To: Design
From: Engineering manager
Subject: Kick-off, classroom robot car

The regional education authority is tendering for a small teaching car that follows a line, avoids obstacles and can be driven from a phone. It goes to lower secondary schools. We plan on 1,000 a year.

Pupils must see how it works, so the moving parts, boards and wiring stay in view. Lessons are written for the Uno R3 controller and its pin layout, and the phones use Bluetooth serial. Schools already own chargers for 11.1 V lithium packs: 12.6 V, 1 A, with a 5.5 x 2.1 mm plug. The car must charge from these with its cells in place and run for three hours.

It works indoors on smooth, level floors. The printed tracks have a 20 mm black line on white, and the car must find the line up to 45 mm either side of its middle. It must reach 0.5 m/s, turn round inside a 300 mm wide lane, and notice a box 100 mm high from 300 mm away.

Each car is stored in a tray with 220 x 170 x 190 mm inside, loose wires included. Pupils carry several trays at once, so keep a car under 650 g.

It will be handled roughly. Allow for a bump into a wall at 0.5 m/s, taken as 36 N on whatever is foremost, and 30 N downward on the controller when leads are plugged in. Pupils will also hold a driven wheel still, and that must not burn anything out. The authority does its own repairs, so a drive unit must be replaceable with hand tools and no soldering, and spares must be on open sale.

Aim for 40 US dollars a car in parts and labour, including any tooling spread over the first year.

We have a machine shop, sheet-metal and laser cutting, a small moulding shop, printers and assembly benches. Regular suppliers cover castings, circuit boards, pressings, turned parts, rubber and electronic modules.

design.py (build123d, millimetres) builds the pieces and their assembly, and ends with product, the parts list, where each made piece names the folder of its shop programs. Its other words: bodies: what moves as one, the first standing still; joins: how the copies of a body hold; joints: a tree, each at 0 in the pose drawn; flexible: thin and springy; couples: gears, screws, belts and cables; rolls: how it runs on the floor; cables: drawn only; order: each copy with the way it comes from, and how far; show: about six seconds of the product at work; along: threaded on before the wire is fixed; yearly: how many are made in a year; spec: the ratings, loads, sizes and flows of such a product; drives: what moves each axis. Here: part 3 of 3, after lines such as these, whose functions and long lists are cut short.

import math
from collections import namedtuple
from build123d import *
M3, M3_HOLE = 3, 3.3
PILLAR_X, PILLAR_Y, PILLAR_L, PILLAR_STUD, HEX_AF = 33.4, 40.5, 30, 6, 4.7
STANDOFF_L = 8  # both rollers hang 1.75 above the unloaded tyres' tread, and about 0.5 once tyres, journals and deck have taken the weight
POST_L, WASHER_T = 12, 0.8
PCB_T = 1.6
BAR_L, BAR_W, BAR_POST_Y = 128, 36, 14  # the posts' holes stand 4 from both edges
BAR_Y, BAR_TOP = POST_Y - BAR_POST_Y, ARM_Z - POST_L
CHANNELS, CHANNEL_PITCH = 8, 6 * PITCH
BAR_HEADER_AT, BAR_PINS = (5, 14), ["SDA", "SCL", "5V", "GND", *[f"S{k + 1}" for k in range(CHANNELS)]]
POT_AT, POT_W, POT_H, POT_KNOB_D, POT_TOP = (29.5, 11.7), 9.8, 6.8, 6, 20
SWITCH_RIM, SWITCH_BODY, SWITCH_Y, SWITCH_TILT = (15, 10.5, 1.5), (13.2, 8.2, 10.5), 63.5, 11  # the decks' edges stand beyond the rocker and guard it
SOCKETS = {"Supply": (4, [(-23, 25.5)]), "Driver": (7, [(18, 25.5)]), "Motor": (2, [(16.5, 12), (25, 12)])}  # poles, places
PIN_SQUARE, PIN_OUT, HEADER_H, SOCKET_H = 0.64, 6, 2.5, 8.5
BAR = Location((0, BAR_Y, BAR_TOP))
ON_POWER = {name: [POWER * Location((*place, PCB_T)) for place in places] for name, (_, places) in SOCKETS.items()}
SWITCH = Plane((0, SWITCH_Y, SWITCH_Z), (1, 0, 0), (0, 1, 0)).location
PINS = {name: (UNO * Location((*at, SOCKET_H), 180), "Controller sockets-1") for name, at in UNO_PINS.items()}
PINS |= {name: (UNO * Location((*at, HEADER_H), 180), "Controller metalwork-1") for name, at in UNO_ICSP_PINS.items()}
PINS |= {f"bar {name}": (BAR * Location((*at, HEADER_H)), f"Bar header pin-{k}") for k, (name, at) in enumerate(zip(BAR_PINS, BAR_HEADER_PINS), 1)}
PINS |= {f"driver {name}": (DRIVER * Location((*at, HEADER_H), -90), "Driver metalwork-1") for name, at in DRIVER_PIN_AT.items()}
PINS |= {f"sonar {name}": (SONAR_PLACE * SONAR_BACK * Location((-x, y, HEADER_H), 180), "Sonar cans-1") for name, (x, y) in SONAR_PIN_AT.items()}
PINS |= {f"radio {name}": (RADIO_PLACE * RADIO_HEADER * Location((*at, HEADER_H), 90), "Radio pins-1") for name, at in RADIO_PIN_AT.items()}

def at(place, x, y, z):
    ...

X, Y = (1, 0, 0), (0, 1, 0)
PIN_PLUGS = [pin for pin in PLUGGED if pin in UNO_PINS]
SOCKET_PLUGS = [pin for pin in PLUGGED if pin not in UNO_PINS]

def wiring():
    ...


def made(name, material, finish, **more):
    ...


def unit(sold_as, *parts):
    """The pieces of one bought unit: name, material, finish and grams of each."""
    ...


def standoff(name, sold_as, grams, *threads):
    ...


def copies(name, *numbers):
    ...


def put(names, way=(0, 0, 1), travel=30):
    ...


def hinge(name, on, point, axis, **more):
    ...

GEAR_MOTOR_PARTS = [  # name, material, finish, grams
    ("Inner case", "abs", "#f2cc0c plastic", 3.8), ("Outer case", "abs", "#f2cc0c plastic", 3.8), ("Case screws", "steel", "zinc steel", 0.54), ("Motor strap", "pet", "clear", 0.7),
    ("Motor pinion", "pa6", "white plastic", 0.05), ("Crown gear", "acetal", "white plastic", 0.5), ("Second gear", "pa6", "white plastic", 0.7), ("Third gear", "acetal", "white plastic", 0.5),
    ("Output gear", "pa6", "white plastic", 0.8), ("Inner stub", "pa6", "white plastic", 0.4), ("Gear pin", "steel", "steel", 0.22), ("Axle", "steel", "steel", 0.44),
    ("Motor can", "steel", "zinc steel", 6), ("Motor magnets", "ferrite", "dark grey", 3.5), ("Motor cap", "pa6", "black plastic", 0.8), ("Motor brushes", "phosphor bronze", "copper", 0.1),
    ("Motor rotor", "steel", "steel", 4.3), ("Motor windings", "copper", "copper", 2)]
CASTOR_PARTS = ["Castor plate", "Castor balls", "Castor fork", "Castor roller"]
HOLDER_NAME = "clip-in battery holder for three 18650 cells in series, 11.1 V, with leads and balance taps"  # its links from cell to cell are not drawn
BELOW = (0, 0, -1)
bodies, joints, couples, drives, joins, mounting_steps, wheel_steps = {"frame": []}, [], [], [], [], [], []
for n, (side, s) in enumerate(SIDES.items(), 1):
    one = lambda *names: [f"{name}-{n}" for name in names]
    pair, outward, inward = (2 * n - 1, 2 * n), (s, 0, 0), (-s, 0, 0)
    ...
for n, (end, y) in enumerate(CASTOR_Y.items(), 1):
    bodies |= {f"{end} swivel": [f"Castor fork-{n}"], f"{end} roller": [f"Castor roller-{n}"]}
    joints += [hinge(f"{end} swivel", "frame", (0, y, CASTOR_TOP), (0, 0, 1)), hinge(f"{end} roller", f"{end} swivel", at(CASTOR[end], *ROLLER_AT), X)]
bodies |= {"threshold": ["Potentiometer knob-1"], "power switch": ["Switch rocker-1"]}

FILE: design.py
joints += [hinge("threshold", "frame", at(BAR, *POT_AT, POT_H), (0, 0, 1), range=[-140, 140], holds_by=["Potentiometer knob-1", "Potentiometer-1"]),
           hinge("power switch", "frame", at(SWITCH, 0, 0, SWITCH_RIM[2] / 2), BELOW, range=[0, 2 * SWITCH_TILT], holds_by=["Switch rocker-1", "Switch housing-1"])]

PLUGS = {pin: f"{name}-{k}" for name, pins in (("Pin plug", PIN_PLUGS), ("Socket plug", SOCKET_PLUGS)) for k, pin in enumerate(pins, 1)}
joins += [[plug, PINS[pin][1], "press"] for pin, plug in PLUGS.items()]
HEADER_PINS = copies("Bar header pin", *range(1, len(BAR_PINS) + 1))
LINE_SENSORS, SENSOR_LEADS = (copies(name, *range(1, CHANNELS + 1)) for name in ("Line sensor", "Sensor leads"))
XH_SOCKETS, XH_PLUGS = ([f"{name} {kind}-{k + 1}" for name, places in ON_POWER.items() for k in range(len(places))] for kind in ("socket", "plug"))
joins += [[part, "Line bar-1", "solder"] for part in (*HEADER_PINS, *SENSOR_LEADS, "Potentiometer-1")] + [["Protection board-1", "Cell holder-1", "glue"]]
joins += [[part, "Power board-1", "solder"] for part in (*XH_SOCKETS, "Charge contacts-1")] + [[*pair, "press"] for pair in zip(XH_PLUGS, XH_SOCKETS)]
joins += [["Controller sockets-1", "Controller board-1", "solder"], ["Controller metalwork-1", "Controller board-1", "solder"]]
joins += [[cell, "Cell holder-1", "snap"] for cell in copies("Cell", 1, 2, 3)]
joins += [[sleeve, "Switch housing-1", "press"] for sleeve in copies("Switch sleeve", 1, 2)]  # shrunk on
joins += [[glue, other, "glue"] for glue, others in {
    "Foam pad-1": ("Upper deck-1", "Controller board-1"), "Foam pad-2": ("Upper deck-1", "Controller board-1"), "Foam pad-3": ("Upper deck-1", "Driver board-1"),
    "Sonar glue-1": ("Upper deck-1", "Sonar board-1"), "Sonar glue-2": ("Upper deck-1", "Sonar board-1"),
    "Radio glue-1": ("Upper deck-1", "Radio sleeve-1"), "Switch glue-1": ("Lower deck-1", "Switch housing-1")}.items() for other in others]

product = {
    "name": "Line-following and obstacle-avoiding car",
    "yearly": 1000,
    "pieces": {
        **made("Lower deck", "acrylic", "#cf9558 plastic"),  # the masking paper stays on
        **made("Upper deck", "acrylic", "#e0b062 plastic"),
        **made("Motor tab", "acrylic", "#cf9558 plastic"),
        **made("Arm", "acetal (POM)", "#2432b4 plastic"),  # it takes the bar's bumps, which would crack acrylic
        **made("Foam pad", "foam", "dark grey foam"),
        **made("Line bar", "FR4", "#5c3a82 plastic"),
        **made("Power board", "FR4", "#5c3a82 plastic"),
        **unit("TT gear motor 1:48, shaft on both sides, 6 V (7.2 V at most), 250 rpm, 0.08 N m and 1.5 A stalled", *GEAR_MOTOR_PARTS),
        **unit("wheel 65 x 25 for TT gear motors, five spokes, with rubber tyre", ("Rim", "abs", "#eed80a plastic", 11.4), ("Tyre", "rubber NR", "black rubber", 16.6)),
        **{name: {"bought": size} for name, size in {
            "Castor screw": "ISO7045 M3x5", "Short screw": "ISO7045 M3x6", "Post screw": "ISO7045 M3x8", "Arm screw": "ISO7045 M3x10",
            "Wheel screw": "TAPPING 1.7x6", "Nut": "ISO4032 M3", "Lock nut": "ISO10511 M3"}.items()},
        **{name: {"bought": size, "finish": "zinc steel"} for name, size in {"Motor screw": "ISO7380 M3x30", "Holder screw": "ISO10642 M3x12"}.items()},
        "Pillar screw": {"bought": "wafer-head screw M3 x 8, head 6 x 0.8, cross recess, zinc steel", "material": "steel", "finish": "zinc steel", "grams": 0.5,
                         "threads": [{"male": True, "d": M3, "pitch": 0.5, "from": [0, 0, 0], "to": [0, 0, -8]}]},
        **unit("large or penny washer ISO7093 M3, 9 x 0.8, zinc steel", ("Washer", "mild steel", "zinc steel", 0.35)),
        **unit("round spacer M3 x 3, bore 3.2, outside 6, nylon", ("Spacer", "pa6", "white plastic", 0.07)),
        **standoff("Pillar", "male-female hexagon standoff M3 x 30 + 6, 4.7 across flats, brass", 4.8, (False, 0, 7), (True, PILLAR_L, PILLAR_L + PILLAR_STUD)),
        **standoff("Castor standoff", f"hexagon standoff M3 x {STANDOFF_L}, female-female, 4.7 across flats, brass", 1, (False, 0, STANDOFF_L)),
        **standoff("Bar post", "hexagon standoff M3 x 12, female-female, 4.7 across flats, brass", 1.3, (False, 0, POST_L)),
        **unit("swivel castor, top plate 38 x 32, 25 x 13 nylon, 10 kg", ("Castor plate", "mild steel", "zinc steel", 10.5), ("Castor balls", "bearing steel", "steel", 1.8),
               ("Castor fork", "mild steel", "zinc steel", 9.5), ("Castor roller", "pa6", "white plastic", 4.5)),
        **unit(HOLDER_NAME, ("Cell holder", "abs", "black plastic", 17)),
        "Holder contacts": {"bought": HOLDER_NAME, "material": "spring steel, nickel plated", "finish": "nickel", "grams": 2, "flexible": True},
        **unit("lithium-ion cell 18650, 3.7 V, 2200 mAh", ("Cell", "steel", "#3a6fc4 plastic", 42)),
        **unit("3S lithium protection board 11.1 V 5 A, with balancer and thermistor, one port for load and charger", ("Protection board", "FR4", "green plastic", 2)),
        **unit("KCD11 miniature rocker switch with red rocker, 1-pole, 3 A", ("Switch housing", "pa66", "black plastic", 1.4), ("Switch rocker", "pa66", "red plastic", 0.5)),
        **unit("heat-shrink sleeve 4 mm, 10 long", ("Switch sleeve", "polyolefin", "#1f8f86 plastic", 0.05)),
        **unit("pin header 1x12, 2.54 mm pitch, straight", ("Bar header", "pbt", "black plastic", 0.24), ("Bar header pin", "brass", "tin", 0.04)),
        **unit("TCRT5000L reflective infrared sensor, long leads", ("Line sensor", "pc", "black plastic", 0.2), ("Sensor leads", "tinned steel", "tin", 0.06)),
        **unit("DC barrel socket 5.5 x 2.1, upright, for boards, 24 V 2.5 A", ("Charge socket", "pbt", "black plastic", 1.3), ("Charge contacts", "brass", "nickel", 0.27)),
        **{name: piece for kind, (poles, _) in SOCKETS.items() for name, piece in {  # each with its pins or contacts in one piece
            **unit(f"JST XH connector, upright board socket, {poles} poles, 3 A", (f"{kind} socket", "pa66", "white plastic", round(0.12 * poles, 2))),
            **unit(f"JST XH connector, keyed plug with crimp contacts, {poles} poles, 3 A", (f"{kind} plug", "pa66", "white plastic", round(0.1 * poles, 2)))}.items()},
        **unit("PCB potentiometer 9 mm, 10k linear, knurled shaft 20", ("Potentiometer", "mild steel", "nickel", 1.6), ("Potentiometer knob", "pa66", "black plastic", 0.5)),
        # Each module is drawn as a few pieces, one for each colour, named for the main part and material; its pins belong to its metal piece
        **unit("Uno R3 controller board, ATmega328P, 5 V", ("Controller board", "FR4", "#1f4f9a plastic", 11), ("Controller sockets", "pbt", "black plastic", 8.5),
               ("Controller metalwork", "steel", "nickel", 5.4), ("Reset button", "pa66", "red plastic", 0.02)),
        **unit("L298N dual H-bridge motor driver module, 5-35 V, 2 A a channel, 5 V 0.5 A regulator", ("Driver board", "FR4", "#cf3a22 plastic", 5.5),
               ("Driver heat sink", "aluminium", "black paint", 8), ("Driver chips", "epoxy", "black plastic", 3), ("Driver terminals", "pa66", "#1c66d6 plastic", 2.5), ("Driver metalwork", "aluminium", "aluminium", 6)),
        **unit("HC-SR04 ultrasonic distance sensor module, 5 V 15 mA", ("Sonar board", "FR4", "#2c4f8e plastic", 2.8), ("Sonar cans", "aluminium", "aluminium", 2.7), ("Sonar inserts", "pbt", "#26282b plastic", 3)),
        **unit("HC-05 Bluetooth serial module on a carrier, 3.6-6 V 40 mA", ("Radio board", "FR4", "#3f86c0 plastic", 1.5), ("Radio module", "FR4", "#35573f plastic", 1.3),
               ("Radio sleeve", "pvc", "clear", 0.2), ("Radio header", "pbt", "black plastic", 0.1), ("Radio pins", "brass", "tin", 0.17)),
        **unit("jumper wire connector, male, 1 pin, 2.54 mm", ("Pin plug", "pbt", "black plastic", 0.15)),
        **unit("jumper wire connector, female, 1 pin, 2.54 mm", ("Socket plug", "pbt", "black plastic", 0.15)),
        **unit("hot-melt glue, fillet 12 long", ("Sonar glue", "eva", "clear", 0.2)),
        **unit("hot-melt glue, wedge 9 long", ("Radio glue", "eva", "clear", 0.3)),
        **unit("hot-melt glue, bed 10 long", ("Switch glue", "eva", "clear", 0.25)),
    },
    "bodies": bodies,
    "joins": joins,
    "joints": joints,
    "couples": couples,
    "drives": drives,
    "rolls": {"along": [0, -1, 0], "wheels": [["left wheel", "Tyre-1"], ["right wheel", "Tyre-2"], ["front roller", "Castor roller-1"], ["rear roller", "Castor roller-2"]]},
    # Rails
    #   11.1 V (12.6 full), 0.6 A running: three cells, protection board, supply plug, the power board's 2 A resettable fuse, rocker switch, both converters. The switch is the stop.
    #   Charging, 12.6 V at 1 A: the cells stay in. The charger's plug goes in from behind, over the switch, and feeds the pack through a diode and the fuse, with the switch off.
    #   9 V, 3 A: the power board's first converter, by red and black to the driver's supply terminal. The bridge drops 1.8 V or more, so no program puts over 7.2 V on a motor.
    #   5 V, 0.3 A of 1 A: its second converter, by orange to the same terminal; the driver's own regulator is unlinked and idle.
    #     From there by the orange and blue feeds to the controller's ICSP pins, and from the controller to bar, sonar and radio.
    #     A diode ahead of this converter keeps the controller's USB supply from the 9 V rail, so with the switch off the wheels stand while a program is loaded.
    # Loads and inputs
    #   Left motor, 0.25 A, 1.4 A stalled: the driver's front terminal (2 A), driver plug, a resettable fuse of its own, motor plug, by yellow and blue 0.3 mm2.
    #     That fuse holds 0.5 A and trips from 1 A, so it passes a start and should open on a stall at full power, which is to be tested.
    #     At part power a held motor may draw only 0.9 A and never trip it, so a smaller fuse has to be chosen by trial.
    #     IN3 from D9 gives the speed, IN4 from D5 the direction.
    #   Right motor, the same: the driver's rear terminal; IN1 from D10 gives the speed, IN2 from D6 the direction. There is no brake, encoder or fan.
    #     Both enable pins are linked high. Full speed is unpulsed; below it timer 1 pulses D9 and D10 at 16 kHz, with 0.1 A of ripple, and ramps them over half a second.
    #   Line bar, 0.17 A: 5V and GND; S1 to S6 to A0 to A5, S7 and S8 to D7 and D8, by the ten-wire ribbon.
    #   Sonar, 15 mA: fed by D12, which is held high; trigger from D11, echo to D4.
    #   Radio, 40 mA: 5 V from the second ICSP header, ground from GND; TXD to D2; RXD bears only 3.3 V, so D3 pulls it low or lets it go.
    "cables": wiring(),

    "order": [
        {"put": ["Lower deck-1"]},
        put(copies("Pillar", 1, 2, 3, 4)), put(copies("Pillar screw", 1, 2, 3, 4), BELOW),
        put(copies("Castor standoff", *range(1, 9)), BELOW), put(copies("Short screw", *range(1, 9))),
        put(copies("Spacer", 1, 2)),
        *mounting_steps,
        put(["Cell holder-1", "Holder contacts-1"], travel=45), put(copies("Holder screw", 1, 2)), put(copies("Lock nut", 7, 8), BELOW),
        put("Protection board-1", X, 5),
        *[put([f"{name}-{n}" for name in CASTOR_PARTS], BELOW) for n in (1, 2)], put(copies("Castor screw", *range(1, 9)), BELOW),
        put(copies("Arm", 1, 2), BELOW), put(copies("Arm screw", 1, 2)), put(copies("Lock nut", 5, 6), BELOW),
        {"group": "switch", "steps": [{"put": ["Switch housing-1", "Switch rocker-1"]}, put(copies("Switch sleeve", 1, 2), (0, -1, 0), 8)]},
        put("Switch glue-1"), put("@switch"),
        {"group": "power", "steps": [{"put": ["Power board-1"]}, put(XH_SOCKETS, Y, 8), put(["Charge socket-1", "Charge contacts-1"], Y, 8)]},
        put("@power", travel=35), put(XH_PLUGS, Y, 8),
        put(copies("Cell", 1, 2, 3)),
        put("Upper deck-1"), put(copies("Nut", 1, 2, 3, 4)),
        put(copies("Foam pad", 1, 2, 3)),
        put(["Controller board-1", "Controller sockets-1", "Controller metalwork-1", "Reset button-1"]),
        put(["Driver board-1", "Driver heat sink-1", "Driver chips-1", "Driver terminals-1", "Driver metalwork-1"]),
        put(["Sonar board-1", "Sonar cans-1", "Sonar inserts-1"], (0, -1, 0)), put(copies("Sonar glue", 1, 2), Y, 8),
        put("Radio glue-1"), put(["Radio board-1", "Radio module-1", "Radio sleeve-1", "Radio header-1", "Radio pins-1"]),
        {"group": "bar", "steps": [{"put": ["Line bar-1"]}, put(["Bar header-1", *HEADER_PINS]), put(["Potentiometer-1", "Potentiometer knob-1"]),
                                   put(LINE_SENSORS + SENSOR_LEADS, BELOW, 8),
                                   put(copies("Bar post", 1, 2)), put(copies("Short screw", 9, 10), BELOW)]},
        put("@bar", BELOW), put(copies("Washer", 1, 2)), put(copies("Post screw", 1, 2)),
        *wheel_steps,
        *[put(plug, [round(v, 3) for v in Plane(PINS[pin][0]).z_dir], PIN_OUT + 2) for pin, plug in PLUGS.items()],
    ],
    "show": [
        {"move": {"power switch": 2 * SWITCH_TILT, "threshold": 60}, "seconds": 0.7},
        {"light": True, "seconds": 0.3},
        {"move": {"rear swivel": 180, "roll": 20}, "seconds": 0.4},
        {"move": {"roll": 220}, "seconds": 1.5},
        {"move": {"front swivel": 180, "rear swivel": 360, "roll": 200}, "seconds": 0.4},
        {"move": {"roll": 80}, "seconds": 1},
        {"move": {"front swivel": 360, "rear swivel": 540, "roll": 100}, "seconds": 0.4},
        {"move": {"roll": 260}, "seconds": 1.3},
    ],
    "spec": {"grams": 560, "volts": 11.1, "run_hours": 3, "loads": [
        {"on": "Line bar-1", "newtons": 36, "way": [0, 1, 0], "at": [0, BAR_Y - BAR_W / 2, BAR_TOP - PCB_T / 2]},  # a bump at 0.5 m/s
        {"on": "Controller board-1", "newtons": 30, "way": [0, 0, -1]},  # plugging in
        {"joint": "left wheel", "newton_metres": 0.096}]},  # a wheel held by hand
}
